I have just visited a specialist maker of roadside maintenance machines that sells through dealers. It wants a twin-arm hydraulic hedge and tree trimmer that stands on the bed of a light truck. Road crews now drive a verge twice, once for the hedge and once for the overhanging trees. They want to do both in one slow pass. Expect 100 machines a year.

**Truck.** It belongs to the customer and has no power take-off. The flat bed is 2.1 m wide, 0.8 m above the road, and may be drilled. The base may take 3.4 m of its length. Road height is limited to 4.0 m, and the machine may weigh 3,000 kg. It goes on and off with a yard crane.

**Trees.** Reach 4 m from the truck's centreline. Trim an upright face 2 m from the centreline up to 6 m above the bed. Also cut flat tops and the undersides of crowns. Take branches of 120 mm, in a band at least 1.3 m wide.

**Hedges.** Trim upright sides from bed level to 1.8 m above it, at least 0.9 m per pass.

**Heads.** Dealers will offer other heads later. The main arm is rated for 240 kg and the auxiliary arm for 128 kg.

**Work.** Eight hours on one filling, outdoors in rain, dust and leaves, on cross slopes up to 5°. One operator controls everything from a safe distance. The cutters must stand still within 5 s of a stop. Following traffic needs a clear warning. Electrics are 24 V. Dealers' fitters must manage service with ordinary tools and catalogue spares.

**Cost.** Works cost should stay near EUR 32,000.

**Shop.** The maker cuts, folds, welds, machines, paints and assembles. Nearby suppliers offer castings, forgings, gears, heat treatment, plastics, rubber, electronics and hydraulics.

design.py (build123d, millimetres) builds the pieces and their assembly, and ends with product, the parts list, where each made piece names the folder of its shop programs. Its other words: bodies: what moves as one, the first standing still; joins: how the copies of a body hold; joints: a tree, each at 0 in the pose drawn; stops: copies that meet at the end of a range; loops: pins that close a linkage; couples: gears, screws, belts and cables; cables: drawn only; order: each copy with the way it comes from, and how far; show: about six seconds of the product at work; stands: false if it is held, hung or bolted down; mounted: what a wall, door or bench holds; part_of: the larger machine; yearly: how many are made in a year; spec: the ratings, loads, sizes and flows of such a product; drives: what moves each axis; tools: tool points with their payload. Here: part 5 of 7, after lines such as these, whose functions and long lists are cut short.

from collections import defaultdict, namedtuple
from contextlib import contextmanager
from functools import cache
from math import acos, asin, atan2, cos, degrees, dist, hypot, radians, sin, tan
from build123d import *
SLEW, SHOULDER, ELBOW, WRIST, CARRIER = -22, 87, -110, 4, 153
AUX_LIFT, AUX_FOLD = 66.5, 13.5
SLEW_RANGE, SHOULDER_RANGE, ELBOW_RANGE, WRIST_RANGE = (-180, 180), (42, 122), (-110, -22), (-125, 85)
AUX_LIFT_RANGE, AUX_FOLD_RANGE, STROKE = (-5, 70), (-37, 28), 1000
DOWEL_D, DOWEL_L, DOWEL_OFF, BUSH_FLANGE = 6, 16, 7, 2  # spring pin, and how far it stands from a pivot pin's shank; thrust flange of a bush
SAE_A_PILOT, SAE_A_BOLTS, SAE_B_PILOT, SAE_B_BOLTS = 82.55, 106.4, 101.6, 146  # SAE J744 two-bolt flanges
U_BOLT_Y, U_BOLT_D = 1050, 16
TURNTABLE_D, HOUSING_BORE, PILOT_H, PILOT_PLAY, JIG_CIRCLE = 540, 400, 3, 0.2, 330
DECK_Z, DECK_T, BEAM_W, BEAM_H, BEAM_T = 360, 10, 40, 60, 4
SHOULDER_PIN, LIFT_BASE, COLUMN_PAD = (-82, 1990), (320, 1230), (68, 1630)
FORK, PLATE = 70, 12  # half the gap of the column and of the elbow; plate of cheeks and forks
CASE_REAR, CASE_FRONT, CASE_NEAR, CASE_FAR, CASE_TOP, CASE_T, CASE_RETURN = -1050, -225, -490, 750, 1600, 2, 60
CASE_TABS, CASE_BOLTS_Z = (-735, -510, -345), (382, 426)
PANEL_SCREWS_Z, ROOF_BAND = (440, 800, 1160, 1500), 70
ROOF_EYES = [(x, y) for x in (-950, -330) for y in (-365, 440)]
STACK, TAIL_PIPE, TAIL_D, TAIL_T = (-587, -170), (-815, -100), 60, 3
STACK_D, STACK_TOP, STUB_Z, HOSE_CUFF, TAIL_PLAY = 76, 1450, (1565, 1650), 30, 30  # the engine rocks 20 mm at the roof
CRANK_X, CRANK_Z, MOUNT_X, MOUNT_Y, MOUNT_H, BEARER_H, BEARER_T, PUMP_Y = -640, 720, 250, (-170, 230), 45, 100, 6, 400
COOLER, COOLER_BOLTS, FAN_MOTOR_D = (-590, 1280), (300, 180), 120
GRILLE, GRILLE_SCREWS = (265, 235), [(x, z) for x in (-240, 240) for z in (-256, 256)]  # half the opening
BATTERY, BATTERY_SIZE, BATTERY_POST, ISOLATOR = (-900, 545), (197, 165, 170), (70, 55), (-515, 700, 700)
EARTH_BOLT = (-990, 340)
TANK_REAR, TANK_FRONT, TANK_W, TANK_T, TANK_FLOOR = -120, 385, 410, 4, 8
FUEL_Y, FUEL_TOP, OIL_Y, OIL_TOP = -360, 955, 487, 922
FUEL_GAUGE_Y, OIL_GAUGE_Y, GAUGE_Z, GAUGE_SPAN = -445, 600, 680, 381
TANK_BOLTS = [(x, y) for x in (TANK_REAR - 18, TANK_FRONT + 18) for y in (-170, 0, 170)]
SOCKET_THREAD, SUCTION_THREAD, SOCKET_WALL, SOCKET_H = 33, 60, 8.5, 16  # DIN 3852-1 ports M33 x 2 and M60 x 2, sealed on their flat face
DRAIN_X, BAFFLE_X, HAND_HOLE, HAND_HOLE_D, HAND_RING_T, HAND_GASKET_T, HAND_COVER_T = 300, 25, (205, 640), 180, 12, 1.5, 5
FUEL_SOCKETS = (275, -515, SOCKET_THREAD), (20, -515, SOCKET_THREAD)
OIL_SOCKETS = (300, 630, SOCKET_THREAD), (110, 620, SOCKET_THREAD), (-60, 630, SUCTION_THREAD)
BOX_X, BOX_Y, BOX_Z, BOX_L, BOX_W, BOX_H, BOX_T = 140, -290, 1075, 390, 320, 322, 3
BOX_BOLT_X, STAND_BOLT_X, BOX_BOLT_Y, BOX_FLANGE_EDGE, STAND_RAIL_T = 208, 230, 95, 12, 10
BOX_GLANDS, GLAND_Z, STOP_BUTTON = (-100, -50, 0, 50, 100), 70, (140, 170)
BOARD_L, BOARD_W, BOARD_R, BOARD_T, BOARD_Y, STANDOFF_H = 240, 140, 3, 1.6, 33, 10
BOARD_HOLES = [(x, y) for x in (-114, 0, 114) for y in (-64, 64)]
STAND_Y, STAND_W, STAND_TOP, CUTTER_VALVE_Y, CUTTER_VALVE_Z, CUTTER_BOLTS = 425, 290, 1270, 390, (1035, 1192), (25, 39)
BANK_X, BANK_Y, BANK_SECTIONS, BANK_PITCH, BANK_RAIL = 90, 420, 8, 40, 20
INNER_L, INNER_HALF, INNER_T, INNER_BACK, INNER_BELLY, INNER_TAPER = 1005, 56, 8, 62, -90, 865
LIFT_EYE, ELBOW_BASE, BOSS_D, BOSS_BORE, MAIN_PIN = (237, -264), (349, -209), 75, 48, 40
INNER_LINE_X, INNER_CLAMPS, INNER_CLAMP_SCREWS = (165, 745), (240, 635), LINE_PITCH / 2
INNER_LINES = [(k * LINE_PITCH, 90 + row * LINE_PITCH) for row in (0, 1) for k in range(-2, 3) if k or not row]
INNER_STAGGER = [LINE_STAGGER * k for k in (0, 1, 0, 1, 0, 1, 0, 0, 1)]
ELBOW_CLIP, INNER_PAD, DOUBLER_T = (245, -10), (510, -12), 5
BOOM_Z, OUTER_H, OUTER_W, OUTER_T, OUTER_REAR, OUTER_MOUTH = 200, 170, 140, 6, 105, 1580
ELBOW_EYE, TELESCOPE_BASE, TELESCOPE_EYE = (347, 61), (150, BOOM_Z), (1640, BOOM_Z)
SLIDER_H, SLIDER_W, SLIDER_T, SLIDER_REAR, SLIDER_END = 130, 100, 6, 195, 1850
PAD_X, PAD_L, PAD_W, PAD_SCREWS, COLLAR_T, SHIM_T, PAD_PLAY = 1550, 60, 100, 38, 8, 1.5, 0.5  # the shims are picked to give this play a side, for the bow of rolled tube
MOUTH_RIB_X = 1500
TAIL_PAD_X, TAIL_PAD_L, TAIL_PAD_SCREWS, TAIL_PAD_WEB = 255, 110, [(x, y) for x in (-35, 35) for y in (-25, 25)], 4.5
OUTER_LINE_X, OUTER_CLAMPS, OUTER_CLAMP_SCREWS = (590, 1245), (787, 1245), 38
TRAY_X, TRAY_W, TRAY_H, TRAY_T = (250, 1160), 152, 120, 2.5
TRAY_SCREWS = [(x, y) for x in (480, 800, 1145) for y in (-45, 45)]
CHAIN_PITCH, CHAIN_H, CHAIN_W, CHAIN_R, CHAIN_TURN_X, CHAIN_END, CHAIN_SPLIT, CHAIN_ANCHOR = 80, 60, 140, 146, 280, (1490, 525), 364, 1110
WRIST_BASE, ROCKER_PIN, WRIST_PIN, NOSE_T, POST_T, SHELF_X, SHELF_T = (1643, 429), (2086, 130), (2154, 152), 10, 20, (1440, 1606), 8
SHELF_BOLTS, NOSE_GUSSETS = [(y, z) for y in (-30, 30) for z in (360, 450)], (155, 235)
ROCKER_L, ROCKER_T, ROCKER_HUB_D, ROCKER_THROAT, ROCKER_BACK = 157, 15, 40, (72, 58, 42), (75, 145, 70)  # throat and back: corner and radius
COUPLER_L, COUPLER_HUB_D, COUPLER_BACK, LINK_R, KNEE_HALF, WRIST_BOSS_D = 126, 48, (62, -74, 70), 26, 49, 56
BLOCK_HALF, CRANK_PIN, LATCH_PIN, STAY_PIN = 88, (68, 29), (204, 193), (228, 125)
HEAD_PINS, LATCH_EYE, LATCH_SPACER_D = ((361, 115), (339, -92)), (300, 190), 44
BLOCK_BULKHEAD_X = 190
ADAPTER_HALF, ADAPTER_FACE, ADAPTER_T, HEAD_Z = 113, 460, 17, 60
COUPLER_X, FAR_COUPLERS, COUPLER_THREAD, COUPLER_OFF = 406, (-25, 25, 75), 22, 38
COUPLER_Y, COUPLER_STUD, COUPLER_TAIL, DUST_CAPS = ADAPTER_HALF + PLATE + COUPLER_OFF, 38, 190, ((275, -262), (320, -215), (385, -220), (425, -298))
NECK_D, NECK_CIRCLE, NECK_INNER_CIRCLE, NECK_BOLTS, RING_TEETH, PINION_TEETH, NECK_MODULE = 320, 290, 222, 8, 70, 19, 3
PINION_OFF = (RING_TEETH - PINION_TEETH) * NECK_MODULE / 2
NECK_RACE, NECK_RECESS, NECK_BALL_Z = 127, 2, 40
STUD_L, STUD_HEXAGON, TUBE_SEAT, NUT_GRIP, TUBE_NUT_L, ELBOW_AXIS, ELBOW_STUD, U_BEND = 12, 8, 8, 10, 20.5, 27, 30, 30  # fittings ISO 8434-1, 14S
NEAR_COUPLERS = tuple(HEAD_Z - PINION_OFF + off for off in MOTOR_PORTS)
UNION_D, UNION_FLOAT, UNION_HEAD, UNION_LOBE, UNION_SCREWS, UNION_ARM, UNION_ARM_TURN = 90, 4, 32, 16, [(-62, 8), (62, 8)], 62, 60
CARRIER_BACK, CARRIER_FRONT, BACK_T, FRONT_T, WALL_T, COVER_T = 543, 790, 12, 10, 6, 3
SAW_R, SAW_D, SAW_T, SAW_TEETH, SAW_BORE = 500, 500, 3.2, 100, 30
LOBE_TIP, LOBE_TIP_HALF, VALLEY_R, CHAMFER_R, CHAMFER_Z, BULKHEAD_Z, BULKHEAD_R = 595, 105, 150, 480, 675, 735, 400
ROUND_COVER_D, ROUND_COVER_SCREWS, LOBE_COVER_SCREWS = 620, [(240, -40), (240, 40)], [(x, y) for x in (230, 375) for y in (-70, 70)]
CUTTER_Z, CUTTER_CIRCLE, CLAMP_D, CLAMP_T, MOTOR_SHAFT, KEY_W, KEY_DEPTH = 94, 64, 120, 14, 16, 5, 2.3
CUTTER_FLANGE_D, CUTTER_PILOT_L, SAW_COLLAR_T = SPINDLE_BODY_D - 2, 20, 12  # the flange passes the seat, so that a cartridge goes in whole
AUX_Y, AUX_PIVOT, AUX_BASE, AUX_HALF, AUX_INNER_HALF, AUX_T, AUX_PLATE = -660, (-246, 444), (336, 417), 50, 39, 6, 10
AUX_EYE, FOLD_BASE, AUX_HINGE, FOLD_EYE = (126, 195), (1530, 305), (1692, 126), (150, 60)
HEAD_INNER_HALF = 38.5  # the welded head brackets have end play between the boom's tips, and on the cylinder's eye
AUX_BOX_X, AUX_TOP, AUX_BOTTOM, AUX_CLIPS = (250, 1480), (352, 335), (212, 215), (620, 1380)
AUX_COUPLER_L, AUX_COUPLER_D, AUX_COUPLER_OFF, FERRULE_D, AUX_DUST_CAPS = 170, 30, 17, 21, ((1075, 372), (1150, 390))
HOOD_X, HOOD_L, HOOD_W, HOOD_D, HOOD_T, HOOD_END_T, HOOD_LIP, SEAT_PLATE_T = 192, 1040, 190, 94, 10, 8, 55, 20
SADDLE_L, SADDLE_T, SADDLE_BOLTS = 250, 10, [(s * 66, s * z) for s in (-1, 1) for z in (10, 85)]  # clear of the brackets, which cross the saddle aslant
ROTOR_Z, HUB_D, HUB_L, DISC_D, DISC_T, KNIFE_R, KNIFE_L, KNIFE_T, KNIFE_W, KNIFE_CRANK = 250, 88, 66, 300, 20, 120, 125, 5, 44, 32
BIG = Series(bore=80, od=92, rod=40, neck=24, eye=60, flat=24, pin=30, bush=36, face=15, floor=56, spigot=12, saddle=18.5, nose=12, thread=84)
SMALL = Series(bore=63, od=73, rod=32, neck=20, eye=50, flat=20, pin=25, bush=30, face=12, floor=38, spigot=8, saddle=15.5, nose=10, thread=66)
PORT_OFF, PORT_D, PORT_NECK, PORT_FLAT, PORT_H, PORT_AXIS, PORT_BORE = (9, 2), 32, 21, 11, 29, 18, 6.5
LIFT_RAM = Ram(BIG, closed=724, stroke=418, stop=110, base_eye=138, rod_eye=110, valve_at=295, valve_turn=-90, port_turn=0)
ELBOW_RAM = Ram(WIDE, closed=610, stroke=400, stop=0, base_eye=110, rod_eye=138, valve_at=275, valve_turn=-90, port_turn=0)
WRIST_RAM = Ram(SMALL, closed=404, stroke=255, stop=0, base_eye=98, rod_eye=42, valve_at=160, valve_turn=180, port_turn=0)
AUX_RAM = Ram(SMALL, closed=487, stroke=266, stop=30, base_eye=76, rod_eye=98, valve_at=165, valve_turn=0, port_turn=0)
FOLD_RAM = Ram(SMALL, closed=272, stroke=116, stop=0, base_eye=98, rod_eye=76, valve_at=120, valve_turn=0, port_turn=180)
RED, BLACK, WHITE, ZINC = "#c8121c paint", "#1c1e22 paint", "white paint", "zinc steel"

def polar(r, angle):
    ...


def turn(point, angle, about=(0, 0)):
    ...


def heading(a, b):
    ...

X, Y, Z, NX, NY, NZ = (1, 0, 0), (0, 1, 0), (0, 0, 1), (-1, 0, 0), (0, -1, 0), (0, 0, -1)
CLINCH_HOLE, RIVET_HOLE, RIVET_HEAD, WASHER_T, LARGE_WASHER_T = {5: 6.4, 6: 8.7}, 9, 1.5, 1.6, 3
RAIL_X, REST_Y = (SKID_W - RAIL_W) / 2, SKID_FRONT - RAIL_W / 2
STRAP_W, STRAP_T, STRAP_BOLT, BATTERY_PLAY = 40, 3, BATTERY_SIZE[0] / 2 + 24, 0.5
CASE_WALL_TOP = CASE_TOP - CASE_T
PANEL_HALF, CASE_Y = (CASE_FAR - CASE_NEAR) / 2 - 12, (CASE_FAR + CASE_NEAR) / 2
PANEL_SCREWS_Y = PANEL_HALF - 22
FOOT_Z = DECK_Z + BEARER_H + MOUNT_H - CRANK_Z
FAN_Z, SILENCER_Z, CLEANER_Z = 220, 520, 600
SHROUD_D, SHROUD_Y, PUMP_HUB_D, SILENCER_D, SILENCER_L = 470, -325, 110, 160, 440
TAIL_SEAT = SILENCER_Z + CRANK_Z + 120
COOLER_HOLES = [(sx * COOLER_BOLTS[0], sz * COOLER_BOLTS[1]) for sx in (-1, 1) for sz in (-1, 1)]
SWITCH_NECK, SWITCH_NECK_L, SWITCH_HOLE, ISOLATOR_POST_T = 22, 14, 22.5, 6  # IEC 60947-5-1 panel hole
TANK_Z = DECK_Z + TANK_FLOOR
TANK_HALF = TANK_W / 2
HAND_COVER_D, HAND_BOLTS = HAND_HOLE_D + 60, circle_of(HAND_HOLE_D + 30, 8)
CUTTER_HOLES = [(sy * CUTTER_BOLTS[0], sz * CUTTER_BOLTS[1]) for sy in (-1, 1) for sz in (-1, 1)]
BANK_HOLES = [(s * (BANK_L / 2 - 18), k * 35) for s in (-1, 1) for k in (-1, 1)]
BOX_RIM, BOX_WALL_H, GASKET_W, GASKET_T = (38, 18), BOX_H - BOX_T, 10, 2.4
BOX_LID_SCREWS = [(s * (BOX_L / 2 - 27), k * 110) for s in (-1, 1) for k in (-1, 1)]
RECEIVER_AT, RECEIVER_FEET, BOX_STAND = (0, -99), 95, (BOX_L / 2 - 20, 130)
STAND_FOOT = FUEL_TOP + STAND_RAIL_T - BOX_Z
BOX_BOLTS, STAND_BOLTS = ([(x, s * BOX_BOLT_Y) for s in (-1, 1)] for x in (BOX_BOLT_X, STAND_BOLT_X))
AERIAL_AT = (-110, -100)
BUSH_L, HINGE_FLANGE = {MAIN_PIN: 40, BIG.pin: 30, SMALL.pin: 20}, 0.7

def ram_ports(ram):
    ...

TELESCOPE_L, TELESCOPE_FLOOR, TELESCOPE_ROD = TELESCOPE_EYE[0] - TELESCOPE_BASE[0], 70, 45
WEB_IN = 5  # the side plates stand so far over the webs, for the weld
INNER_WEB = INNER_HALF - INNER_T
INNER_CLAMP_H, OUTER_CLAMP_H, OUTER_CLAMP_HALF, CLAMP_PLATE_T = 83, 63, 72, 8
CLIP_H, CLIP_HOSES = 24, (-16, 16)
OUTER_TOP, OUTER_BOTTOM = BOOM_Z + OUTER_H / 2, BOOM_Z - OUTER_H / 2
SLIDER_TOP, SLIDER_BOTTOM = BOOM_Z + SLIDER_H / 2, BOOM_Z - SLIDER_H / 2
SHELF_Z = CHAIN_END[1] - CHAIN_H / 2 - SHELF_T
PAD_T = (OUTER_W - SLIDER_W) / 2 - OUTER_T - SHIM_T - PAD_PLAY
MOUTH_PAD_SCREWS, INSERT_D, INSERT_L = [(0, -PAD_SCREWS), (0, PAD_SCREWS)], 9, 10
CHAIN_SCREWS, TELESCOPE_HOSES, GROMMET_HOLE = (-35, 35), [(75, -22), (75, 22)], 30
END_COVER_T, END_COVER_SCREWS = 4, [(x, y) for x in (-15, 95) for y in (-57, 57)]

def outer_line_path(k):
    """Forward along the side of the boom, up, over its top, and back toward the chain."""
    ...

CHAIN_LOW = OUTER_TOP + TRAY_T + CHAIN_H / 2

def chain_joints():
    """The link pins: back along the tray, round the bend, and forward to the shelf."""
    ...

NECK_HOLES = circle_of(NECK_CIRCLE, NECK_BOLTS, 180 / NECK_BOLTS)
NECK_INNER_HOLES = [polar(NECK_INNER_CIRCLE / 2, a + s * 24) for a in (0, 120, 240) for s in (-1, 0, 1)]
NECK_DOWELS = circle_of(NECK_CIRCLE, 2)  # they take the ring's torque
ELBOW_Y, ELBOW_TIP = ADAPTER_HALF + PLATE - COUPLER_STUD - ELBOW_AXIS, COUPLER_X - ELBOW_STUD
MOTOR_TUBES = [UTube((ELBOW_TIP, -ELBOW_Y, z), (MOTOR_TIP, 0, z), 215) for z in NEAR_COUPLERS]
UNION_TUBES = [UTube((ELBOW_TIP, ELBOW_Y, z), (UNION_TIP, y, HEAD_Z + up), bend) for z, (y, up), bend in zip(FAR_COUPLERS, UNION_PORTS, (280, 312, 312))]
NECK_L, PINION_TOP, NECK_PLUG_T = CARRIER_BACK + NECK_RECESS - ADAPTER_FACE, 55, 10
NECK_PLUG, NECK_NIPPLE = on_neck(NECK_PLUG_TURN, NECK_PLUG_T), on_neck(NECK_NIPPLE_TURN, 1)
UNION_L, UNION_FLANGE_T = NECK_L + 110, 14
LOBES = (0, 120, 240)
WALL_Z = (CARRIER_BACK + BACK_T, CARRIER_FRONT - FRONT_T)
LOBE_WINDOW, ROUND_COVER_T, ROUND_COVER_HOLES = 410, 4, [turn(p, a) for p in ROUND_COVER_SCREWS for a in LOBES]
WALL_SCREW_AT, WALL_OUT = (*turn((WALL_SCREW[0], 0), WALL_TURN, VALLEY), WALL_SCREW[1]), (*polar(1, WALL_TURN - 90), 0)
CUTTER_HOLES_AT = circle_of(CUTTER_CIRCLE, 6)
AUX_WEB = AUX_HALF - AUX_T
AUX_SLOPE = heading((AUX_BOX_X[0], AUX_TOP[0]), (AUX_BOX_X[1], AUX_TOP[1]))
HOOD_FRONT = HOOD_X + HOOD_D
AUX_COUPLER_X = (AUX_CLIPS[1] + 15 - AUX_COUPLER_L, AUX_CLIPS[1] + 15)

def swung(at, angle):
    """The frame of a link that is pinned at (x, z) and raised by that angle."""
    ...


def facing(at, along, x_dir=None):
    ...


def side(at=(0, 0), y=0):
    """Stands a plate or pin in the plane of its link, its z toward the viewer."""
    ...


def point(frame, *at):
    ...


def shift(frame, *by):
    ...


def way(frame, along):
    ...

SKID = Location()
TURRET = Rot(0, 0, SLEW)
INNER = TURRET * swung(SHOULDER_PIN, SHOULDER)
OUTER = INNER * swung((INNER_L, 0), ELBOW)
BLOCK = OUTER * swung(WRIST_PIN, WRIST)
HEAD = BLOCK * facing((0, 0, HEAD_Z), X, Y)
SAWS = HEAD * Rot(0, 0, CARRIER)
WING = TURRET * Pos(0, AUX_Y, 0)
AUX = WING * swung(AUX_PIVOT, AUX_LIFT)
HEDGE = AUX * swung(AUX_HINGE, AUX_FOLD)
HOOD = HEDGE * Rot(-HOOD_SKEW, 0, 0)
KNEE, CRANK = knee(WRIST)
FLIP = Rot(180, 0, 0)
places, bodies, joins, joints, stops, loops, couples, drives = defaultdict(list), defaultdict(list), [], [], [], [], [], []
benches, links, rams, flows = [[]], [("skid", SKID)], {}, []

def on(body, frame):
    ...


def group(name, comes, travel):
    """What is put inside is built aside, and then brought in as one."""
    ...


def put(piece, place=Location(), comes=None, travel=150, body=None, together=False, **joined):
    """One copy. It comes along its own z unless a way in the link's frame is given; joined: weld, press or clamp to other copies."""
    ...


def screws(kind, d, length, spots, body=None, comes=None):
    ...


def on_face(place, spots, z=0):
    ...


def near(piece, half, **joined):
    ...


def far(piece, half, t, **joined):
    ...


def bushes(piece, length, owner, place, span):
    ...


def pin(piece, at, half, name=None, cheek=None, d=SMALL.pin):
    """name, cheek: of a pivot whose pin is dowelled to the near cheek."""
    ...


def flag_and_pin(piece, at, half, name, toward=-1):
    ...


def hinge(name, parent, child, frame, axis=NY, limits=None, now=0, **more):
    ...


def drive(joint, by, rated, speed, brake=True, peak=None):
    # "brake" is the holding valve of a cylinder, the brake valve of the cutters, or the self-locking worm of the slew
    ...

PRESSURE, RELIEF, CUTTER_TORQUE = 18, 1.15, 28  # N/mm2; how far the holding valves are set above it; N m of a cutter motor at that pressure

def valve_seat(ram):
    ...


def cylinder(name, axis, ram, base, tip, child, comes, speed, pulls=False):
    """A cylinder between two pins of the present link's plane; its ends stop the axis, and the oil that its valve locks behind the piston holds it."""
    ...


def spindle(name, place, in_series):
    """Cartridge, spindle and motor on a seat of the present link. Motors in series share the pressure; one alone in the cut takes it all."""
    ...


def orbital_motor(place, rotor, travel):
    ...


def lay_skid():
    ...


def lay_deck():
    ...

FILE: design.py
def lay_power_pack():
    crank, feet = Pos(CRANK_X, 0, CRANK_Z), [(s * MOUNT_X, y) for s in (-1, 1) for y in MOUNT_Y]
    for place, (_, y) in zip(on_face(crank, feet, FOOT_Z - MOUNT_H), feet):
        put("Engine mount", place, travel=40)
        put("Lock nut m12", place * Pos(0, 0, -BEARER_T) * FLIP, [(0, 0, -30), (0, 110 if y > 0 else -110, 0)])
    with group("power pack", Z, 1500):
        put("Engine", crank)
        put("Engine fan", crank * facing((0, -320, FAN_Z), NY), together=True)
        put("Fan guard", crank * facing((0, SHROUD_Y, FAN_Z), Y), together=True)
        cleaner, silencer, *_ = [put(piece, crank, together=True) for piece in ("Air cleaner", "Silencer", "Heat shield", "Radiator", "Belt guard")]
        hose = put("Intake hose", Pos(*STACK, STACK_TOP), travel=50, clamp=cleaner)
        flange = crank * facing((0, PUMP_Y, 0), Y, X)
        put("Pump", flange, travel=60)
        screws("Cap screw", 12, 35, on_face(flange, [(-SAE_B_BOLTS / 2, 0), (SAE_B_BOLTS / 2, 0)], 16))
    for s in (-1, 1):
        screws("Bolt", 12, 25, on_face(crank, [(s * MOUNT_X, y) for y in MOUNT_Y], FOOT_Z + 12), comes=[(0, 0, 35), (s * 140, 0, 0), (0, 0, 1100)])
    stand = Pos(*BATTERY, DECK_Z)
    for angle in (0, 180):
        put("Battery", stand * Rot(0, 0, angle) * Pos(0, BATTERY_SIZE[1] / 2, 0), travel=300)
    put("Battery strap", stand * side(), Z, 300)
    screws("Bolt", 8, 12, on_face(stand, [(-STRAP_BOLT, 0), (STRAP_BOLT, 0)], STRAP_T))
    put("Earth lug", Pos(*EARTH_BOLT, DECK_Z), travel=40)
    screws("Bolt", 8, 12, [Pos(*EARTH_BOLT, DECK_Z + STRAP_T)])
    with group("housing", Z, 1400):
        roof = put("Roof")
        stub = put("Air stub", Pos(*STACK, STUB_Z[0]), weld=roof)
        walls = [put("Near wall", comes=NY, weld=roof), put("Far wall", comes=Y, weld=roof)]
        put("Window mesh", side(y=CASE_NEAR + CASE_T + 2), Y, weld=walls[0])
        for s, wall in zip((-1, 1), walls):
            for k, z in enumerate(PANEL_SCREWS_Z):
                put("Clinch nut m5", facing((CASE_REAR + CASE_T, CASE_Y + s * PANEL_SCREWS_Y, z), X), travel=20, together=k > 0, press=wall)
        for x, y in ROOF_EYES:
            put("Lifting eye", Pos(x, y, CASE_TOP), travel=40)  # for lifting the housing alone
            put("Large washer", Pos(x, y, CASE_WALL_TOP) * FLIP, travel=40)
            put("Lock nut m12", Pos(x, y, CASE_WALL_TOP - LARGE_WASHER_T) * FLIP, travel=40)
        cooler = facing((COOLER[0], CASE_FAR - CASE_T, COOLER[1]), NY, X)
        for k, spot in enumerate(on_face(cooler, GRILLE_SCREWS)):
            put("Clinch nut m5", spot, travel=20, together=k > 0, press=walls[1])
        put("Oil cooler", cooler)
        screws("Bolt", 8, 16, on_face(cooler * FLIP, COOLER_HOLES, CASE_T))
        grille = facing((COOLER[0], CASE_FAR, COOLER[1]), Y, NX)
        put("Cooler grille", grille)
        screws("Cap screw", 5, 8, on_face(grille, GRILLE_SCREWS, CASE_T))
    for y, out in ((CASE_NEAR, NY), (CASE_FAR, Y)):
        screws("Bolt", 10, 12, [facing((x, y, z), out) for x in CASE_TABS for z in CASE_BOLTS_Z])
    joins.append([hose, stub, "clamp"])
    switch = facing(ISOLATOR, Y)
    put("Isolator knob", switch, travel=100)
    put("Isolator", switch * Pos(0, 0, -ISOLATOR_POST_T), [(0, -30, 0), (0, 0, 150), (-650, 0, 0)])
    panel = facing((CASE_REAR - CASE_T, CASE_Y, 0), NX, NY)
    put("Service panel", panel)
    screws("Cap screw", 5, 8, on_face(panel, [(s * PANEL_SCREWS_Y, z) for s in (-1, 1) for z in PANEL_SCREWS_Z]))
    put("Air cap", Pos(*STACK, CASE_TOP), clamp=stub)
    sleeve = put("Exhaust clamp", Pos(*TAIL_PIPE, TAIL_SEAT), travel=320, clamp=silencer)
    put("Tail pipe", Pos(*TAIL_PIPE, TAIL_SEAT), travel=300, clamp=sleeve)


BOX, BOX_ENDS = Pos(BOX_X, BOX_Y, BOX_Z), (Location(), Rot(0, 0, 180))
BANK = Pos(BANK_X, BANK_Y, OIL_TOP + BANK_RAIL)


def lay_tank(name, middle, top, gauge_y, sockets, fittings):
    at = Pos(0, middle, 0)
    with group(name.lower(), Z, 1700):
        floor = put("Tank floor", at * Pos(0, 0, DECK_Z))
        shell = put(name + " shell", at, weld=floor)
        for s in (-1, 1):
            put("Weld nut m10", facing((TANK_FRONT - TANK_T, gauge_y, GAUGE_Z + s * GAUGE_SPAN / 2), NX), travel=20, weld=shell)
        put("Tank baffle", at * facing((BAFFLE_X, 0, TANK_Z), X, Y), Z, 600, weld=floor)
        back = put(name + " back", at * side(y=TANK_HALF), Y, weld=[floor, shell])
        lid = put(name + " lid", at * Pos(0, 0, top - TANK_T), weld=[shell, back])
        for x, y, d in sockets:
            put("Tank socket" if d == SOCKET_THREAD else "Suction socket", Pos(x, y, top), travel=30, weld=lid)
        drain = at * Pos(DRAIN_X, 0, DECK_Z) * FLIP
        put("Tank socket", drain, travel=30, weld=floor)
        if name == "Fuel tank":
            for end in BOX_ENDS:
                put("Stand rail", BOX * end * Pos(0, 0, STAND_FOOT - STAND_RAIL_T), weld=lid)
        else:
            put("Valve stand", weld=lid)
            for x, _ in BANK_HOLES[::2]:
                put("Valve rail", BANK * Pos(x, 0, -BANK_RAIL), weld=lid)
            hatch = at * facing((HAND_HOLE[0], TANK_HALF + HAND_RING_T, HAND_HOLE[1]), Y)
            put("Hand hole ring", hatch * Pos(0, 0, -HAND_RING_T), weld=back)
            put("Hand hole gasket", hatch)
            put("Hand hole cover", hatch * Pos(0, 0, HAND_GASKET_T))
            screws("Bolt", 8, 16, on_face(hatch, HAND_BOLTS, HAND_GASKET_T + HAND_COVER_T))
        put("Drain plug", drain * Pos(0, 0, SOCKET_H), travel=30)
        for (x, y, _), fitting in zip(sockets, fittings):
            put(fitting, Pos(x, y, top + SOCKET_H), travel=600)
        gauge = facing((TANK_FRONT, gauge_y, GAUGE_Z), X, Y)
        put("Level gauge", gauge)
        screws("Bolt", 10, 35, on_face(gauge, [(0, -GAUGE_SPAN / 2), (0, GAUGE_SPAN / 2)], 20))
    screws("Bolt", 8, 16, on_face(at, TANK_BOLTS, TANK_Z))

def lay_controls():
    put("Valve bank", BANK)
    screws("Cap screw", 8, 35, on_face(BANK, BANK_HOLES, 20))
    for z in CUTTER_VALVE_Z:
        seat = facing((TANK_FRONT - 9, CUTTER_VALVE_Y, z), NX, Y)
        put("Cutter valve", seat, Z, 400)
        screws("Bolt", 8, 16, on_face(seat * FLIP, CUTTER_HOLES, 5))
    with on("turret", TURRET * BOX):
        with group("box stand", [(0, 0, 70), (0, -400, 0)], 0):
            apron = put("Box stand side", side(y=-BOX_STAND[1]))
            for end in BOX_ENDS:
                stand = put("Box stand", end, Y, weld=apron)
                for spot in on_face(end, BOX_BOLTS, -2 * TANK_T):
                    put("Weld nut m8", spot * FLIP, travel=20, weld=stand)
        screws("Bolt", 8, 12, [spot for end in BOX_ENDS for spot in on_face(end, STAND_BOLTS, STAND_FOOT + TANK_T)])
        with group("control box", [(0, 0, 5), (0, -400, 0)], 0):
            tub, radio, feet = put("Box tub"), Pos(*RECEIVER_AT, BOX_T), [(-RECEIVER_FEET, 0), (RECEIVER_FEET, 0)]
            for end in BOX_ENDS:
                put("Box foot", end * Pos(0, 0, -TANK_T), NZ, weld=tub)
            for spot in on_face(radio, feet, -BOX_T):
                put("Clinch nut m5", spot * FLIP, travel=20, press=tub)
            sides = [near("Box near side", BOX_W / 2 - BOX_T, weld=tub), far("Box far side", BOX_W / 2 - BOX_T, BOX_T, weld=tub)]
            with group("box rim", Z, 50):
                rim = put("Box rim", Pos(0, 0, BOX_WALL_H))
                for spot in on_face(Location(), BOX_LID_SCREWS, BOX_WALL_H):
                    put("Clinch nut m6", spot * FLIP, travel=20, press=rim)
            joins.extend([rim, wall, "weld"] for wall in (tub, *sides))
        screws("Bolt", 8, 16, [spot for end in BOX_ENDS for spot in on_face(end, BOX_BOLTS)])
        board = Pos(0, BOARD_Y, BOX_T + STANDOFF_H)
        for k, place in enumerate(on_face(board, BOARD_HOLES, -STANDOFF_H)):
            put("Board spacer", place, travel=340, together=k > 0)
        put("Valve board", board, travel=340)
        screws("Cap screw", 3, 6, on_face(board, BOARD_HOLES, BOARD_T))
        put("Receiver", radio, travel=340)
        screws("Cap screw", 5, 10, on_face(radio, feet, 4))
        for y in BOX_GLANDS:
            put("Cable gland", facing((-BOX_L / 2, y, GLAND_Z), NX), travel=30)
            put("Gland nut", facing((BOX_T - BOX_L / 2, y, GLAND_Z), X), [(20, 0, 0), (30, 0, 20), (0, 0, 300)])
        put("Stop button", side(STOP_BUTTON, -BOX_W / 2), travel=30)
        put("Stop contacts", side(STOP_BUTTON, BOX_T - BOX_W / 2), [(0, 20, 0), (-20, 0, 0), (0, 0, 200)])
        lid = Pos(0, 0, BOX_H + WASHER_T)  # the washers under it set the gasket's squeeze
        for k, spot in enumerate(on_face(lid, BOX_LID_SCREWS, -WASHER_T)):
            put("Washer", spot, travel=20, together=k > 0)
        with group("box lid", Z, 150):
            put("Lid gasket", lid * Pos(0, 0, -GASKET_T), NZ, 40, glue=put("Box lid", lid))
            put("Aerial", lid * Pos(*AERIAL_AT, CASE_T), travel=30)
            put("Gland nut", lid * Pos(*AERIAL_AT, 0) * FLIP, travel=30)
        for k, spot in enumerate(on_face(lid, BOX_LID_SCREWS, CASE_T)):
            put("Sealing washer", spot, travel=20, together=k > 0)
        screws("Button screw", 6, 12, on_face(lid, BOX_LID_SCREWS, CASE_T + WASHER_T))


def hose_clip(place):
    put("Hose clip", place, travel=40)
    screws("Bolt", 6, 30, [place * Pos(0, 0, CLIP_H)])


ELBOW_CLIP_AT = side(ELBOW_CLIP, -INNER_HALF - PLATE) * Rot(0, 0, -35)


def lay_inner_boom():
    with on("inner boom", INNER), group("inner boom set", X, 400):
        first = near("Inner side", INNER_WEB)
        webs = [put("Inner back", Pos(0, 0, INNER_BACK - WEB_IN - INNER_T), Y, weld=first), put("Inner belly", side(), Y, weld=first)]
        second = far("Inner side", INNER_WEB, INNER_T, weld=webs)
        cheeks = [near("Inner cheek", INNER_HALF, weld=first), far("Inner cheek", INNER_HALF, PLATE, weld=second)]
        doublers = [near("Inner doubler", INNER_HALF, weld=first), far("Inner doubler", INNER_HALF, DOUBLER_T, weld=second)]
        put("Weld pad", side(INNER_PAD, -INNER_HALF) * Rot(0, 0, 90), weld=first)
        bosses = [put("Boom boss", side((x, 0)), travel=170, weld=plates) for x, plates in ((0, cheeks), (INNER_L, doublers))]
        for x, owner in zip((0, INNER_L), bosses):
            bushes("Main bush", BUSH_L[MAIN_PIN], owner, side((x, 0)), 2 * FORK - 2)
        seats = [facing((x, 0, INNER_BACK - WEB_IN), X, Y) for x in INNER_CLAMPS]
        clamps = [put("Inner clamp", seat, Z) for seat in seats]
        lines = [put("Inner line", facing((INNER_LINE_X[0] + INNER_STAGGER[k], y, z), X), travel=620, together=k > 0, clamp=clamps) for k, (y, z) in enumerate(INNER_LINES)]
        screws("Cap screw", 6, 90, [seat * facing((s * INNER_CLAMP_SCREWS, INNER_CLAMP_H, 0), Y) for seat in seats for s in (-1, 1)])
        for x, out in zip(INNER_LINE_X, (NX, X)):
            for k, (line, (y, z)) in enumerate(zip(lines, INNER_LINES)):
                put("Hose fitting", facing((x + INNER_STAGGER[k], y, z), out, Z), travel=30, together=k > 0, crimp=line)
    flag_and_pin("Main pin", SHOULDER_PIN, FORK + PLATE, "shoulder")
    hinge("shoulder", "turret", "inner boom", INNER, NY, SHOULDER_RANGE, SHOULDER)
    cylinder("lift", "shoulder", LIFT_RAM, LIFT_BASE, turn(LIFT_EYE, SHOULDER, SHOULDER_PIN), "inner boom", X, 45)
    flag_and_pin("Long ram pin", LIFT_BASE, FORK + PLATE, "lift base", toward=1)
    with on("inner boom", INNER):
        flag_and_pin("Short ram pin", LIFT_EYE, INNER_HALF + PLATE, "lift eye")
        hose_clip(ELBOW_CLIP_AT)


OUTER_LINE_NAMES = ["Saw pressure line", "Saw return line", "Carrier left line", "Carrier right line", "Saw drain line", "Wrist up line", "Wrist down line"]


def around_slider(x, half_w, half_h):
    """Top, bottom, near and far face of the telescope, z outward."""
    return [facing((x, y * half_w, BOOM_Z + z * half_h), (0, y, z), X) for y, z in ((0, 1), (0, -1), (-1, 0), (1, 0))]


def lay_slider():
    half = SLIDER_W / 2
    tube = put("Sliding tube", facing((SLIDER_REAR, 0, BOOM_Z), X, Z))
    bulkhead = put("Nose bulkhead", facing((SLIDER_END, 0, 0), X, Y), weld=tube)
    cheeks = [near("Nose cheek", half, weld=tube), far("Nose cheek", half, NOSE_T, weld=tube)]
    put("Nose floor", Pos(0, 0, SLIDER_BOTTOM - 12), NZ, weld=[bulkhead, *cheeks])
    posts = [near("Post plate", half, weld=tube), far("Post plate", half, POST_T, weld=tube)]
    put("Post web", facing((SHELF_X[1], 0, 0), X, Y), NX, 60, weld=[tube, *posts])
    bosses = []
    for s, cheek in zip((-1, 1), cheeks):
        rib = put("Nose rib", facing((SLIDER_END + s * NOSE_T / -2, s * (half + NOSE_T), 0), (s, 0, 0), (0, s, 0)), (0, s, 0), weld=cheek)
        for z in NOSE_GUSSETS:
            put("Nose gusset", facing((SLIDER_END - NOSE_T / 2, s * (half + NOSE_T), z + 4 * s), (0, 0, -s), NX), (0, s, 0), weld=[cheek, rib])
        put("Nose wedge", side(y=30 * s + NOSE_T / 2), NZ, weld=tube)
        place = facing((WRIST_PIN[0], s * (half + BLOCK_HALF - 1 - BUSH_FLANGE) / 2, WRIST_PIN[1]), (0, s, 0))
        bosses.append((put("Wrist boss", place, travel=60, weld=cheek), place))
    for owner, place in bosses:
        put("Big bush", place * Pos(0, 0, (BLOCK_HALF - 1 + BUSH_FLANGE - half) / 2 - BUSH_L[BIG.pin]), travel=40, press=owner)
    put("Chain shelf", side(), NX, 60)
    screws("Bolt", 10, 16, [facing((SHELF_X[1] - SHELF_T, y, z), NX) for y, z in SHELF_BOLTS])
    for place in around_slider(TAIL_PAD_X, half, SLIDER_H / 2):
        put("Tail shim", place, travel=30)
        put("Tail pad", place * Pos(0, 0, SHIM_T), travel=30)
        for k, spot in enumerate(on_face(place, TAIL_PAD_SCREWS, SHIM_T)):
            put("Pad sleeve", spot, travel=20, together=k > 0)
        screws("Button screw", 6, 12, on_face(place, TAIL_PAD_SCREWS, SHIM_T + TAIL_PAD_WEB))


def lay_outer_boom():
    ram = facing((TELESCOPE_BASE[0], 0, BOOM_Z), X, NZ)
    with on("outer boom", OUTER), group("outer boom set", turn3(X, -ELBOW), 400):
        tube = put("Outer tube", facing((OUTER_REAR, 0, BOOM_Z), X, Z))
        slant = facing((OUTER_REAR, 0, BOOM_Z), (-1, 0, 1), (1, 0, 1))
        put("Outer end", slant, weld=tube)
        near("Outer cheek", FORK, weld=tube)
        far("Outer cheek", FORK, PLATE, weld=tube)
        put("Mouth rib", facing((MOUTH_RIB_X, 0, BOOM_Z), X, Y), weld=tube)
        faces = around_slider(PAD_X, OUTER_W / 2, OUTER_H / 2)
        for k, place in enumerate(faces):
            put("Cross collar" if k < 2 else "Side collar", place, weld=tube)
        for y in (-42, 42 + COLLAR_T):
            put("Rest hook", side(y=y), NZ, weld=tube)
        for x in OUTER_CLAMPS:
            put("Clamp plate", side((x, BOOM_Z), -OUTER_W / 2), weld=tube)
        seats = [facing((x, -OUTER_W / 2 - CLAMP_PLATE_T, BOOM_Z), X, Z) for x in OUTER_CLAMPS]
        clamps = [put("Outer clamp", seat, NY) for seat in seats]
        lines = {k: put(OUTER_LINE_NAMES[k], comes=X, travel=1050, clamp=clamps) for k in (4, 5, 6, 0, 1, 2, 3)}
        screws("Cap screw", 6, 70, [seat * facing((s * OUTER_CLAMP_SCREWS, OUTER_CLAMP_H, 0), Y) for seat in seats for s in (-1, 1)])
        for end in (0, -1):
            for k in range(len(lines)):
                put("Hose fitting", facing(outer_line_path(k)[end], NX, Z), travel=30, together=k > 0, crimp=lines[k])
        by = [put("Telescope barrel", ram, X, 1500), put("Telescope rod", ram, body="slider", together=True)]
        pin("Telescope pin", TELESCOPE_BASE, FORK + PLATE)
        put("End cover", slant * Pos(0, 0, OUTER_T))
        screws("Button screw", 6, 10, on_face(slant, END_COVER_SCREWS, OUTER_T + END_COVER_T))
        for place in on_face(slant, TELESCOPE_HOSES, OUTER_T):
            put("Grommet", place, travel=20)
        with on("slider", OUTER):
            with group("slider set", X, 1550):
                lay_slider()
            pin("Post pin", TELESCOPE_EYE, SLIDER_W / 2 + POST_T, "telescope eye", "Post plate")
        run_out = {copy: shift(OUTER, 250, 0, 0) for copy in bodies["slider"]}  # the telescope, while its pads are slid in
        for k, place in enumerate(faces):
            with group(f"mouth pad {k + 1}", X, 70):
                pad = put("Mouth pad", place * Pos(0, 0, -OUTER_T - SHIM_T - PAD_T))
                for spot in on_face(place, MOUTH_PAD_SCREWS, -OUTER_T - SHIM_T):
                    put("Pad insert", spot, travel=20, press=pad)  # knurled, and set in with heat
            benches[-1][-1]["aside"] = run_out
            put("Mouth shim", place * Pos(0, 0, -OUTER_T - SHIM_T), X, 70)
            benches[-1][-1]["aside"] = run_out
            screws("Bolt", 8, 25, on_face(place, MOUTH_PAD_SCREWS, COLLAR_T))
        tray = Pos(0, 0, OUTER_TOP)
        put("Chain tray", tray)
        screws("Button screw", 5, 8, on_face(tray, TRAY_SCREWS, TRAY_T))
        put("Chain lower run", travel=350)
        put("Chain upper run", body="slider", together=True)
        for s in (-1, 1):
            screws("Button screw", 6, 10, [facing((CHAIN_ANCHOR, s * TRAY_W / 2, CHAIN_LOW), (0, s, 0))])
        screws("Button screw", 6, 10, [Pos(CHAIN_END[0] + 15, y, SHELF_Z + SHELF_T + 3) for y in CHAIN_SCREWS], "slider")
    with on("outer boom", OUTER):
        flag_and_pin("Main pin", (0, 0), FORK + PLATE, "elbow")
    hinge("elbow", "inner boom", "outer boom", OUTER, NY, ELBOW_RANGE, ELBOW)
    with on("inner boom", INNER):
        cylinder("elbow", "elbow", ELBOW_RAM, ELBOW_BASE, turn(ELBOW_EYE, ELBOW, (INNER_L, 0)), "outer boom", (-0.4, 0, -1), 40)
        flag_and_pin("Short ram pin", ELBOW_BASE, INNER_HALF + PLATE, "elbow base")
    with on("outer boom", OUTER):
        flag_and_pin("Long ram pin", ELBOW_EYE, FORK + PLATE, "elbow eye")
    joints.append({"name": "telescope", "type": "slide", "on": "outer boom", "moves": "slider", "at": point(OUTER, PAD_X, 0, BOOM_Z), "axis": way(OUTER, X), "range": [0, STROKE]})
    stops.extend({"joint": "telescope", "at": at, "between": by[::-1]} for at in (0, STROKE))
    drive("telescope", by, PRESSURE * 0.785 * (SMALL.bore**2 - TELESCOPE_ROD**2), 100)


def turn3(along, angle):
    x, z = turn((along[0], along[2]), angle)
    return x, along[1], z


def link_pair(name, frame, half, t, span):
    """Two links, welded on a bushed hub."""
    with on(name, frame):
        owner = put(name.capitalize() + " hub", side())
        pair = [near(name.capitalize() + " link", half, weld=owner), far(name.capitalize() + " link", half, t, weld=owner)]
        bushes("Small bush", BUSH_L[SMALL.pin], owner, side(), span)
        if name == "coupler":
            for s, link in zip((-1, 1), pair):
                put("Link bush", facing((COUPLER_L, s * half, 0), (0, s, 0)), travel=30, press=link)


def lay_wrist():
    rocker, coupler = OUTER * swung(ROCKER_PIN, heading(ROCKER_PIN, KNEE)), OUTER * swung(CRANK, heading(CRANK, KNEE))
    with on("slider", OUTER):
        with group("rocker set", Z, 300):
            link_pair("rocker", rocker, KNEE_HALF - ROCKER_T, ROCKER_T, SLIDER_W - 1)
        pin("Fork pin", ROCKER_PIN, SLIDER_W / 2 + NOSE_T, "rocker", "Nose cheek")
    with on("wrist block", BLOCK):
        with group("wrist block set", X, 350):
            first = near("Block side", BLOCK_HALF)
            webs = [put("Block floor", Pos(0, 0, -113), Y, 200, weld=first), put("Block bulkhead", facing((BLOCK_BULKHEAD_X, 0, 0), X, Y), Y, 200, weld=first), put("Block cap", side(), Y, 200, weld=first)]
            second = far("Block side", BLOCK_HALF, PLATE, weld=webs)
            near("Block lug", BLOCK_HALF + PLATE, weld=first)
            far("Block lug", BLOCK_HALF + PLATE, PLATE, weld=second)
            with group("coupler set", NX, 300):
                link_pair("coupler", coupler, WRIST_RAM.rod_eye / 2 + 0.5, PLATE, 2 * BLOCK_HALF - 2)
            pin("Block pin", CRANK_PIN, BLOCK_HALF + PLATE, "crank", "Block side")
            pin("Block pin", STAY_PIN, BLOCK_HALF + PLATE, "stay", "Block side")
            put("Latch link", side(LATCH_PIN, 10) * Rot(0, 0, heading(LATCH_PIN, LATCH_EYE)), X)
            pin("Block pin", LATCH_PIN, BLOCK_HALF + PLATE, "latch", "Block side")
        pin("Wrist pin", (0, 0), BLOCK_HALF + PLATE, "wrist", "Block side", BIG.pin)
    hinge("wrist", "slider", "wrist block", BLOCK, NY, WRIST_RANGE, WRIST)
    hinge("rocker", "slider", "rocker", rocker)
    hinge("coupler", "wrist block", "coupler", coupler)
    loops.append({"between": ["coupler", "rocker"], "at": point(OUTER, KNEE[0], 0, KNEE[1]), "axis": way(OUTER, NY)})
    with on("slider", OUTER):
        cylinder("wrist", "wrist", WRIST_RAM, WRIST_BASE, KNEE, "rocker", [(70, 0, 25), (0, 0, 400)], 18, pulls=True)
        pin("Post pin", WRIST_BASE, SLIDER_W / 2 + POST_T, "wrist base", "Post plate")
    with on("rocker", rocker):
        pin("Knee pin", (ROCKER_L, 0), KNEE_HALF, "knee", "Rocker link")


def lay_carrier():
    with group("carrier weldment", Z, 400):
        back = put("Carrier back", Pos(0, 0, CARRIER_BACK))
        walls = [put("Carrier wall", Rot(0, 0, a), travel=300, weld=back) for a in LOBES]
        tips = []
        for k, a in enumerate(LOBES):
            put("Lobe bulkhead", Rot(0, 0, a) * Pos(0, 0, BULKHEAD_Z), weld=[walls[k], walls[k - 1]])
            tips.append(put("Lobe tip", Rot(0, 0, a) * facing((LOBE_TIP - WALL_T - 1, 0, 0), X, Y), Z, weld=[walls[k], walls[k - 1]]))
            put("Valley guard", Rot(0, 0, a) * Pos(0, 0, WALL_Z[1] - ROUND_COVER_T), weld=walls[k])
        put("Carrier front", Pos(0, 0, WALL_Z[1]), weld=walls + tips)
        screws("Cap screw", 8, 16, [Pos(*polar(UNION_ARM, UNION_ARM_TURN), CARRIER_BACK + NECK_RECESS) * FLIP])  # turns the union
        for a in LOBES:
            screws("Button screw", 8, 12, [Rot(0, 0, a) * facing(WALL_SCREW_AT, WALL_OUT)])
    screws("Cap screw", 10, 30, on_face(Pos(0, 0, WALL_Z[0]), NECK_INNER_HOLES))
    put("Round cover", Pos(0, 0, CARRIER_FRONT))
    screws("Button screw", 8, 12, on_face(Pos(0, 0, CARRIER_FRONT + ROUND_COVER_T), ROUND_COVER_HOLES))
    for k, a in enumerate(LOBES):
        name = f"saw {k + 1}"
        with on(name, spindle(name, Rot(0, 0, a) * Pos(SAW_R, 0, BULKHEAD_Z) * Rot(0, 0, 90), len(LOBES))):
            blade = Pos(0, 0, CUTTER_Z + SAW_COLLAR_T)
            put("Saw collar", Pos(0, 0, CUTTER_Z), travel=50)
            put("Saw blade", blade, travel=50)
            put("Saw clamp", blade * Pos(0, 0, SAW_T), travel=50)
            screws("Button screw", 8, 40, on_face(blade, CUTTER_HOLES_AT, SAW_T + CLAMP_T))
        put("Lobe cover", Rot(0, 0, a), (*polar(1, a), -0.5), 300)
        screws("Button screw", 8, 12, on_face(Rot(0, 0, a) * Pos(0, 0, CARRIER_BACK - COVER_T) * FLIP, LOBE_COVER_SCREWS))


PINION = Pos(0, -PINION_OFF, ADAPTER_FACE - ADAPTER_T)


def lay_u_tube(piece, tube, comes=NX):
    (_, y, z), across = tube.elbow, (0, tube.stud[1] - tube.elbow[1], tube.stud[2] - tube.elbow[2])
    with group(f"{piece.lower()} set {len(places[piece]) + 1}", comes, 250):
        line = put(piece, facing(tube.elbow, NX, across))
        for tip in (tube.elbow, tube.stud):
            put("Tube nut", facing(tip, NX, Z), X, 30, crimp=line)
        put("Swivel elbow", facing((COUPLER_X, y + y / ELBOW_Y * ELBOW_AXIS, z), (0, -y, 0), NX), X, 30)


def lay_saw_head():
    neck = Pos(0, 0, ADAPTER_FACE)
    with on("wrist block", BLOCK):
        with group("saw head", X, 300):
            with on("wrist block", HEAD):
                face = put("Adapter face", Pos(0, 0, ADAPTER_FACE - ADAPTER_T))
            first = near("Adapter near side", ADAPTER_HALF, weld=face)
            webs = [put("Adapter roof", side(), NX, 200, weld=[face, first]), put("Adapter floor", Pos(0, 0, -137), NX, 200, weld=[face, first])]
            far("Adapter far side", ADAPTER_HALF, PLATE, weld=[face, *webs])
            with on("wrist block", HEAD):
                drive("carrier", orbital_motor(PINION, "carrier pinion", 200), 1000, 60, False)
                for spot in on_face(neck, NECK_DOWELS, -DOWEL_L / 2):
                    put("Spring pin", spot, travel=20, press=face)
                put("Neck outer ring", neck, travel=250)
                put("Neck plug", neck * facing(*NECK_PLUG), together=True)
                gear = put("Neck inner ring", neck * Rot(0, 0, CARRIER), body="carrier", together=True)
                pinion = put("Neck pinion", PINION, body="carrier pinion", together=True)
                screws("Cap screw", 8, 20, [PINION * Pos(0, 0, PINION_TOP)], "carrier pinion")
                screws("Cap screw", 10, 70, on_face(neck, NECK_HOLES, 56))
                put("Grease nipple", neck * facing(*NECK_NIPPLE), travel=20)
                put("Union stem", neck, travel=200)
                put("Union body", neck * Rot(0, 0, CARRIER + UNION_ARM_TURN), body="carrier", together=True)
                screws("Cap screw", 8, 30, on_face(neck, UNION_SCREWS, PILOT_H + UNION_FLANGE_T))
            lay_u_tube("Union return tube", UNION_TUBES[1])
            lay_u_tube("Union pressure tube", UNION_TUBES[0], [(-25, 0, 0), (0, 2, 6), (-225, 0, 0)])  # its nut steps round the return tube
            lay_u_tube("Union drain tube", UNION_TUBES[2])
            for tube in MOTOR_TUBES:
                lay_u_tube("Motor tube", tube)
            for s, heights in ((-1, NEAR_COUPLERS), (1, FAR_COUPLERS)):
                for z in heights:
                    put("Bulkhead nut", facing((COUPLER_X, s * ADAPTER_HALF, z), (0, -s, 0), X), NX, 200)
                    put("Quick coupler", facing((COUPLER_X, s * (ADAPTER_HALF + PLATE), z), (0, s, 0), X), travel=50)
            with on("carrier", SAWS):
                lay_carrier()
        for at in HEAD_PINS:
            pin("Head pin", at, ADAPTER_HALF + PLATE)
        for s in (-1, 1):
            put("Latch spacer", facing((LATCH_EYE[0], s * 10.25, LATCH_EYE[1]), (0, s, 0)), Z)
        pin("Latch pin", LATCH_EYE, ADAPTER_HALF + PLATE)
        for x, z in DUST_CAPS:
            put("Dust cap", Pos(x, -COUPLER_Y, z) * Rot(0, SHOULDER + ELBOW + WRIST, 0), NY)
    hinge("carrier", "wrist block", "carrier", HEAD * neck, Z)
    hinge("carrier pinion", "wrist block", "carrier pinion", HEAD * PINION, Z)
    couples.append({"follows": "carrier pinion", "drive": "carrier", "ratio": RING_TEETH / PINION_TEETH, "between": [pinion, gear], "unit": True})


AUX_ROOF, AUX_DUST_CAP_Y = swung((AUX_BOX_X[0], AUX_TOP[0] - 4), AUX_SLOPE), -AUX_HALF - 20


def lay_hedge_head():
    hood = put("Hood")
    seats = [facing((HOOD_X - SEAT_PLATE_T, 0, s * ROTOR_Z), X, Z) for s in (1, -1)]
    for seat in seats:
        put("Spindle seat", seat, NX, weld=hood)
    put("Hood face", facing((HOOD_FRONT, 0, 0), X, Y), weld=hood)
    for z, out in ((HOOD_L / 2, Z), (-HOOD_L / 2 - HOOD_END_T, NZ)):
        put("Hood end", Pos(0, 0, z), out, weld=hood)
    with group("head mount", NX, 150):
        saddle = put("Hood saddle")
        with on("hedge head", HEDGE):  # the brackets stay in line with the boom
            pair = [near("Head bracket", HEAD_INNER_HALF, weld=saddle), far("Head bracket", HEAD_INNER_HALF, AUX_PLATE, weld=saddle)]
            for s, cheek in zip((-1, 1), pair):
                put("Hinge bush", facing((0, s * HEAD_INNER_HALF, 0), (0, s, 0)), travel=30, press=cheek)
    screws("Bolt", 10, 20, [facing((HOOD_X - SADDLE_T, y, z), NX) for y, z in SADDLE_BOLTS])
    for k, seat in enumerate(seats):
        name = f"rotor {k + 1}"
        frame = spindle(name, seat, len(seats)) * Pos(0, 0, CUTTER_Z + HUB_L + DISC_T)
        with on(name, frame):
            put("Rotor hub", Pos(0, 0, -HUB_L - DISC_T))
            with group(name + " disc", Z, 60):
                put("Rotor disc", Pos(0, 0, -DISC_T))
                for n in (0, 1):
                    pivot, knife = Rot(0, 0, 180 * n) * Pos(KNIFE_R, 0, 0), f"knife {2 * k + n + 1}"
                    put("Knife", pivot * Pos(0, 0, 0.2), travel=30, body=knife)
                    put("Knife sleeve", pivot, travel=30)
                    screws("Bolt", 12, 50, [pivot * Pos(0, 0, KNIFE_T + 4)])
                    put("Lock nut m12", pivot * Pos(0, 0, -DISC_T) * FLIP, travel=30)
                    hinge(knife, name, knife, frame * pivot, Z, holds_by="load")
            screws("Cap screw", 8, 100, on_face(Location(), CUTTER_HOLES_AT))

def lay_aux_arm():
    hinge("aux lift", "turret", "aux boom", AUX, NY, AUX_LIFT_RANGE, AUX_LIFT)
    hinge("aux fold", "aux boom", "hedge head", HEDGE, NY, AUX_FOLD_RANGE, AUX_FOLD)
    with on("turret", WING):
        cylinder("aux", "aux lift", AUX_RAM, AUX_BASE, turn(AUX_EYE, AUX_LIFT, AUX_PIVOT), "aux boom", Z, 30)
        pin("Knee pin", AUX_BASE, AUX_INNER_HALF + AUX_PLATE, "aux base", "Aux bracket")
    with on("aux boom", AUX):
        with group("aux boom set", turn3(Z, 25 - AUX_LIFT), 300):
            first = near("Aux side", AUX_WEB)
            webs = [put("Aux top", AUX_ROOF * Pos(0, 0, -AUX_T), Y, weld=first), put("Aux bottom", Pos(AUX_BOX_X[0], 0, AUX_BOTTOM[1] + 3), Y, weld=first)]
            second = far("Aux side", AUX_WEB, AUX_T, weld=webs)
            heel = near("Aux heel", AUX_HALF, weld=first)
            back = put("Heel back", side(), Y, weld=heel)
            far("Aux heel", AUX_HALF, AUX_PLATE, weld=[second, back])
            near("Aux tip", AUX_HALF, weld=first)
            far("Aux tip", AUX_HALF, AUX_PLATE, weld=second)
            rear, front = (AUX_ROOF * Pos(x - AUX_BOX_X[0], 0, 0) for x in AUX_CLIPS)
            hose_clip(rear)
            grip = put("Coupling clamp", front, travel=40)
            for s in (-1, 1):
                put("Hose coupling", AUX_ROOF * facing((AUX_COUPLER_X[0] - AUX_BOX_X[0], s * AUX_COUPLER_OFF, AUX_COUPLER_OFF), X, Z), [shift(AUX_ROOF, -40, 0, 0), (0, 0, 100)], clamp=grip)
            screws("Bolt", 6, 40, [front * Pos(0, 0, 2 * AUX_COUPLER_OFF)])
        pin("Aux pin", (0, 0), AUX_HALF + AUX_PLATE, "aux", "Aux heel", BIG.pin)
        pin("Fork pin", AUX_EYE, AUX_HALF + AUX_PLATE, "aux eye", "Aux heel")
        cylinder("fold", "aux fold", FOLD_RAM, FOLD_BASE, turn(FOLD_EYE, AUX_FOLD, AUX_HINGE), "hedge head", (1, 0, 1), 28, pulls=True)
        pin("Fork pin", FOLD_BASE, AUX_HALF + AUX_PLATE, "fold base", "Aux tip")
        with on("hedge head", HOOD), group("hedge head set", X, 300):
            lay_hedge_head()
        pin("Fork pin", AUX_HINGE, AUX_HALF + AUX_PLATE, "aux hinge", "Aux tip")
    with on("hedge head", HEDGE * Pos(0, AUX_INNER_HALF - HEAD_INNER_HALF, 0)):  # the pin's head lies on the near bracket
        pin("Knee pin", FOLD_EYE, AUX_INNER_HALF + AUX_PLATE, "fold eye", "Head bracket")
    with on("aux boom", AUX):
        for x, z in AUX_DUST_CAPS:
            put("Dust cap", Pos(x, AUX_DUST_CAP_Y, z) * Rot(0, AUX_LIFT, 0), NY)


lay_skid()
with on("turret", TURRET):
    lay_deck()
    lay_inner_boom()
    lay_tank("Fuel tank", FUEL_Y, FUEL_TOP, FUEL_GAUGE_Y, FUEL_SOCKETS, ("Filler cap", "Fuel pickup"))
    lay_tank("Oil tank", OIL_Y, OIL_TOP, OIL_GAUGE_Y, OIL_SOCKETS, ("Filler cap", "Return filter", "Suction pipe"))
    lay_controls()
    lay_power_pack()
lay_outer_boom()
lay_wrist()
lay_saw_head()
lay_aux_arm()
for x in (-RAIL_X, RAIL_X):
    for y in (-U_BOLT_Y, U_BOLT_Y):
        put("Bed clamp", Pos(x, y, 0))


def parents_first(joints, reached=("skid",)):
    ready = [j for j in joints if j["on"] in reached]
    return ready + parents_first([j for j in joints if j not in ready], [j["moves"] for j in ready]) if joints else []
# ======== Hoses and wiring ========

cables = []
BODY_FRAMES = {"skid": SKID, "turret": TURRET, "inner boom": INNER, "outer boom": OUTER, "slider": OUTER, "wrist block": BLOCK, "carrier": SAWS, "aux boom": AUX, "hedge head": HOOD}


def via(body, *spots, frame=None):
    """Points (x, y, z) of a line on one body; ((x, y, z), direction) where the direction is given."""
    frame = frame or BODY_FRAMES[body]
    return [(body, point(frame, *s), None) if len(s) == 3 else (body, point(frame, *s[0]), way(frame, s[1])) for s in spots]


def line(d, *runs, finish="black rubber"):
    stations = [s for run in runs for s in run]
    steps = [(Vector(b[1]) - Vector(a[1])).normalized() for a, b in zip(stations, stations[1:])]
    even = [[round(v, 4) for v in (a + b).normalized()] for a, b in zip(steps[:1] + steps, steps + steps[-1:])]
    cables.append({"d": d, "finish": finish, "through": [[body, at, given or mean] for (body, at, given), mean in zip(stations, even)]})


def back(run):
    return [(body, at, given and [-v for v in given]) for body, at, given in run[::-1]]


def beside(path, across, out):
    """A path (x, y, z), moved sideways and outward in its plane."""
    ways = [heading((a[0], a[2]), (b[0], b[2])) for a, b in zip(path[:1] + path[:-1], path[1:] + path[-1:])]
    return [(x + polar(out, a + 90)[0], y + across, z + polar(out, a + 90)[1]) for (x, y, z), a in zip(path, ways)]


HOSE, WIDE_HOSE, THIN_HOSE, WIRE = 16, 19, 12, 12
SECTIONS = ["carrier", "wrist", "telescope", "elbow", "slew", "aux lift", "aux fold", "lift"]
BANK_TOP, VALVE_FACE = OIL_TOP + BANK_RAIL + 100, TANK_FRONT - 94
FILTER_X, FILTER_Y, _ = OIL_SOCKETS[1]
FILTER_Z = OIL_TOP + SOCKET_H + 130


def bank_port(section, k):
    x, y = BANK_X + (SECTIONS.index(section) - (BANK_SECTIONS - 1) / 2) * BANK_PITCH, BANK_Y - 25 + 50 * k
    return via("turret", ((x, y, BANK_TOP), Z))


def cutter_port(valve, y, z):
    return via("turret", ((VALVE_FACE, CUTTER_VALVE_Y + y, CUTTER_VALVE_Z[valve] + z), NX))


def filter_port(angle, z=0):
    return via("turret", ((*turn((50, 0), angle, (FILTER_X, FILTER_Y)), FILTER_Z + z), (*polar(1, angle), 0)))


def holding_valve(name, *spots):
    ram, frame = rams[name]
    return via(name + " barrel", *spots, frame=frame * valve_seat(ram))


def lay_cylinder_lines():
    for name, (ram, frame) in rams.items():
        r, swing = ram.series.od / 2, (ram.port_turn - ram.valve_turn + 180) % 360 - 180
        for z, s in zip(ram_ports(ram), (-1, 1)):
            port = ((*polar(r + PORT_AXIS, ram.port_turn), z - PORT_FLAT * s), (0, 0, s))
            if abs(swing) < 180:
                start = holding_valve(name, ((45 * s, -11 * s, 15), (s, 0, 0)))
                between = [(*polar(r + 18, ram.valve_turn + swing / 2), (ram.valve_at + 45 * s + z) / 2)] if swing else []
            else:
                start = holding_valve(name, ((-20 * s, 25 * s, 8), (0, s, -1.5)))
                between = [(*polar(r + 7, ram.valve_turn - s * a), ram.valve_at - s * k) for a, k in ((85, 18), (135, 8))]
            line(8, start, via(name + " barrel", *between, port, frame=frame), finish=ZINC)


ELBOW_LOOP = [(930, 10, 132), (1030, 25, 156), (1130, 20, 148)], [(-118, -10, 195), (-45, -55, 288), (90, -118, 300), (245, -135, 248), (400, -132, 215)]
CHAIN_WAY = [(x, 0, z) for x, z in chain_joints()]
MAIN_LINES = [("saw", 0, 0), ("saw", 1, 1), ("carrier", 0, 2), ("carrier", 1, 3), ("drain", 0, 4), ("wrist", 0, 5), ("wrist", 1, 6), ("telescope", 0, None), ("telescope", 1, None)]
INNER_WAYS = (5, 0, 1, 6, 2, 7, 8, 3, 4)  # the tube on the inner boom that each of them takes
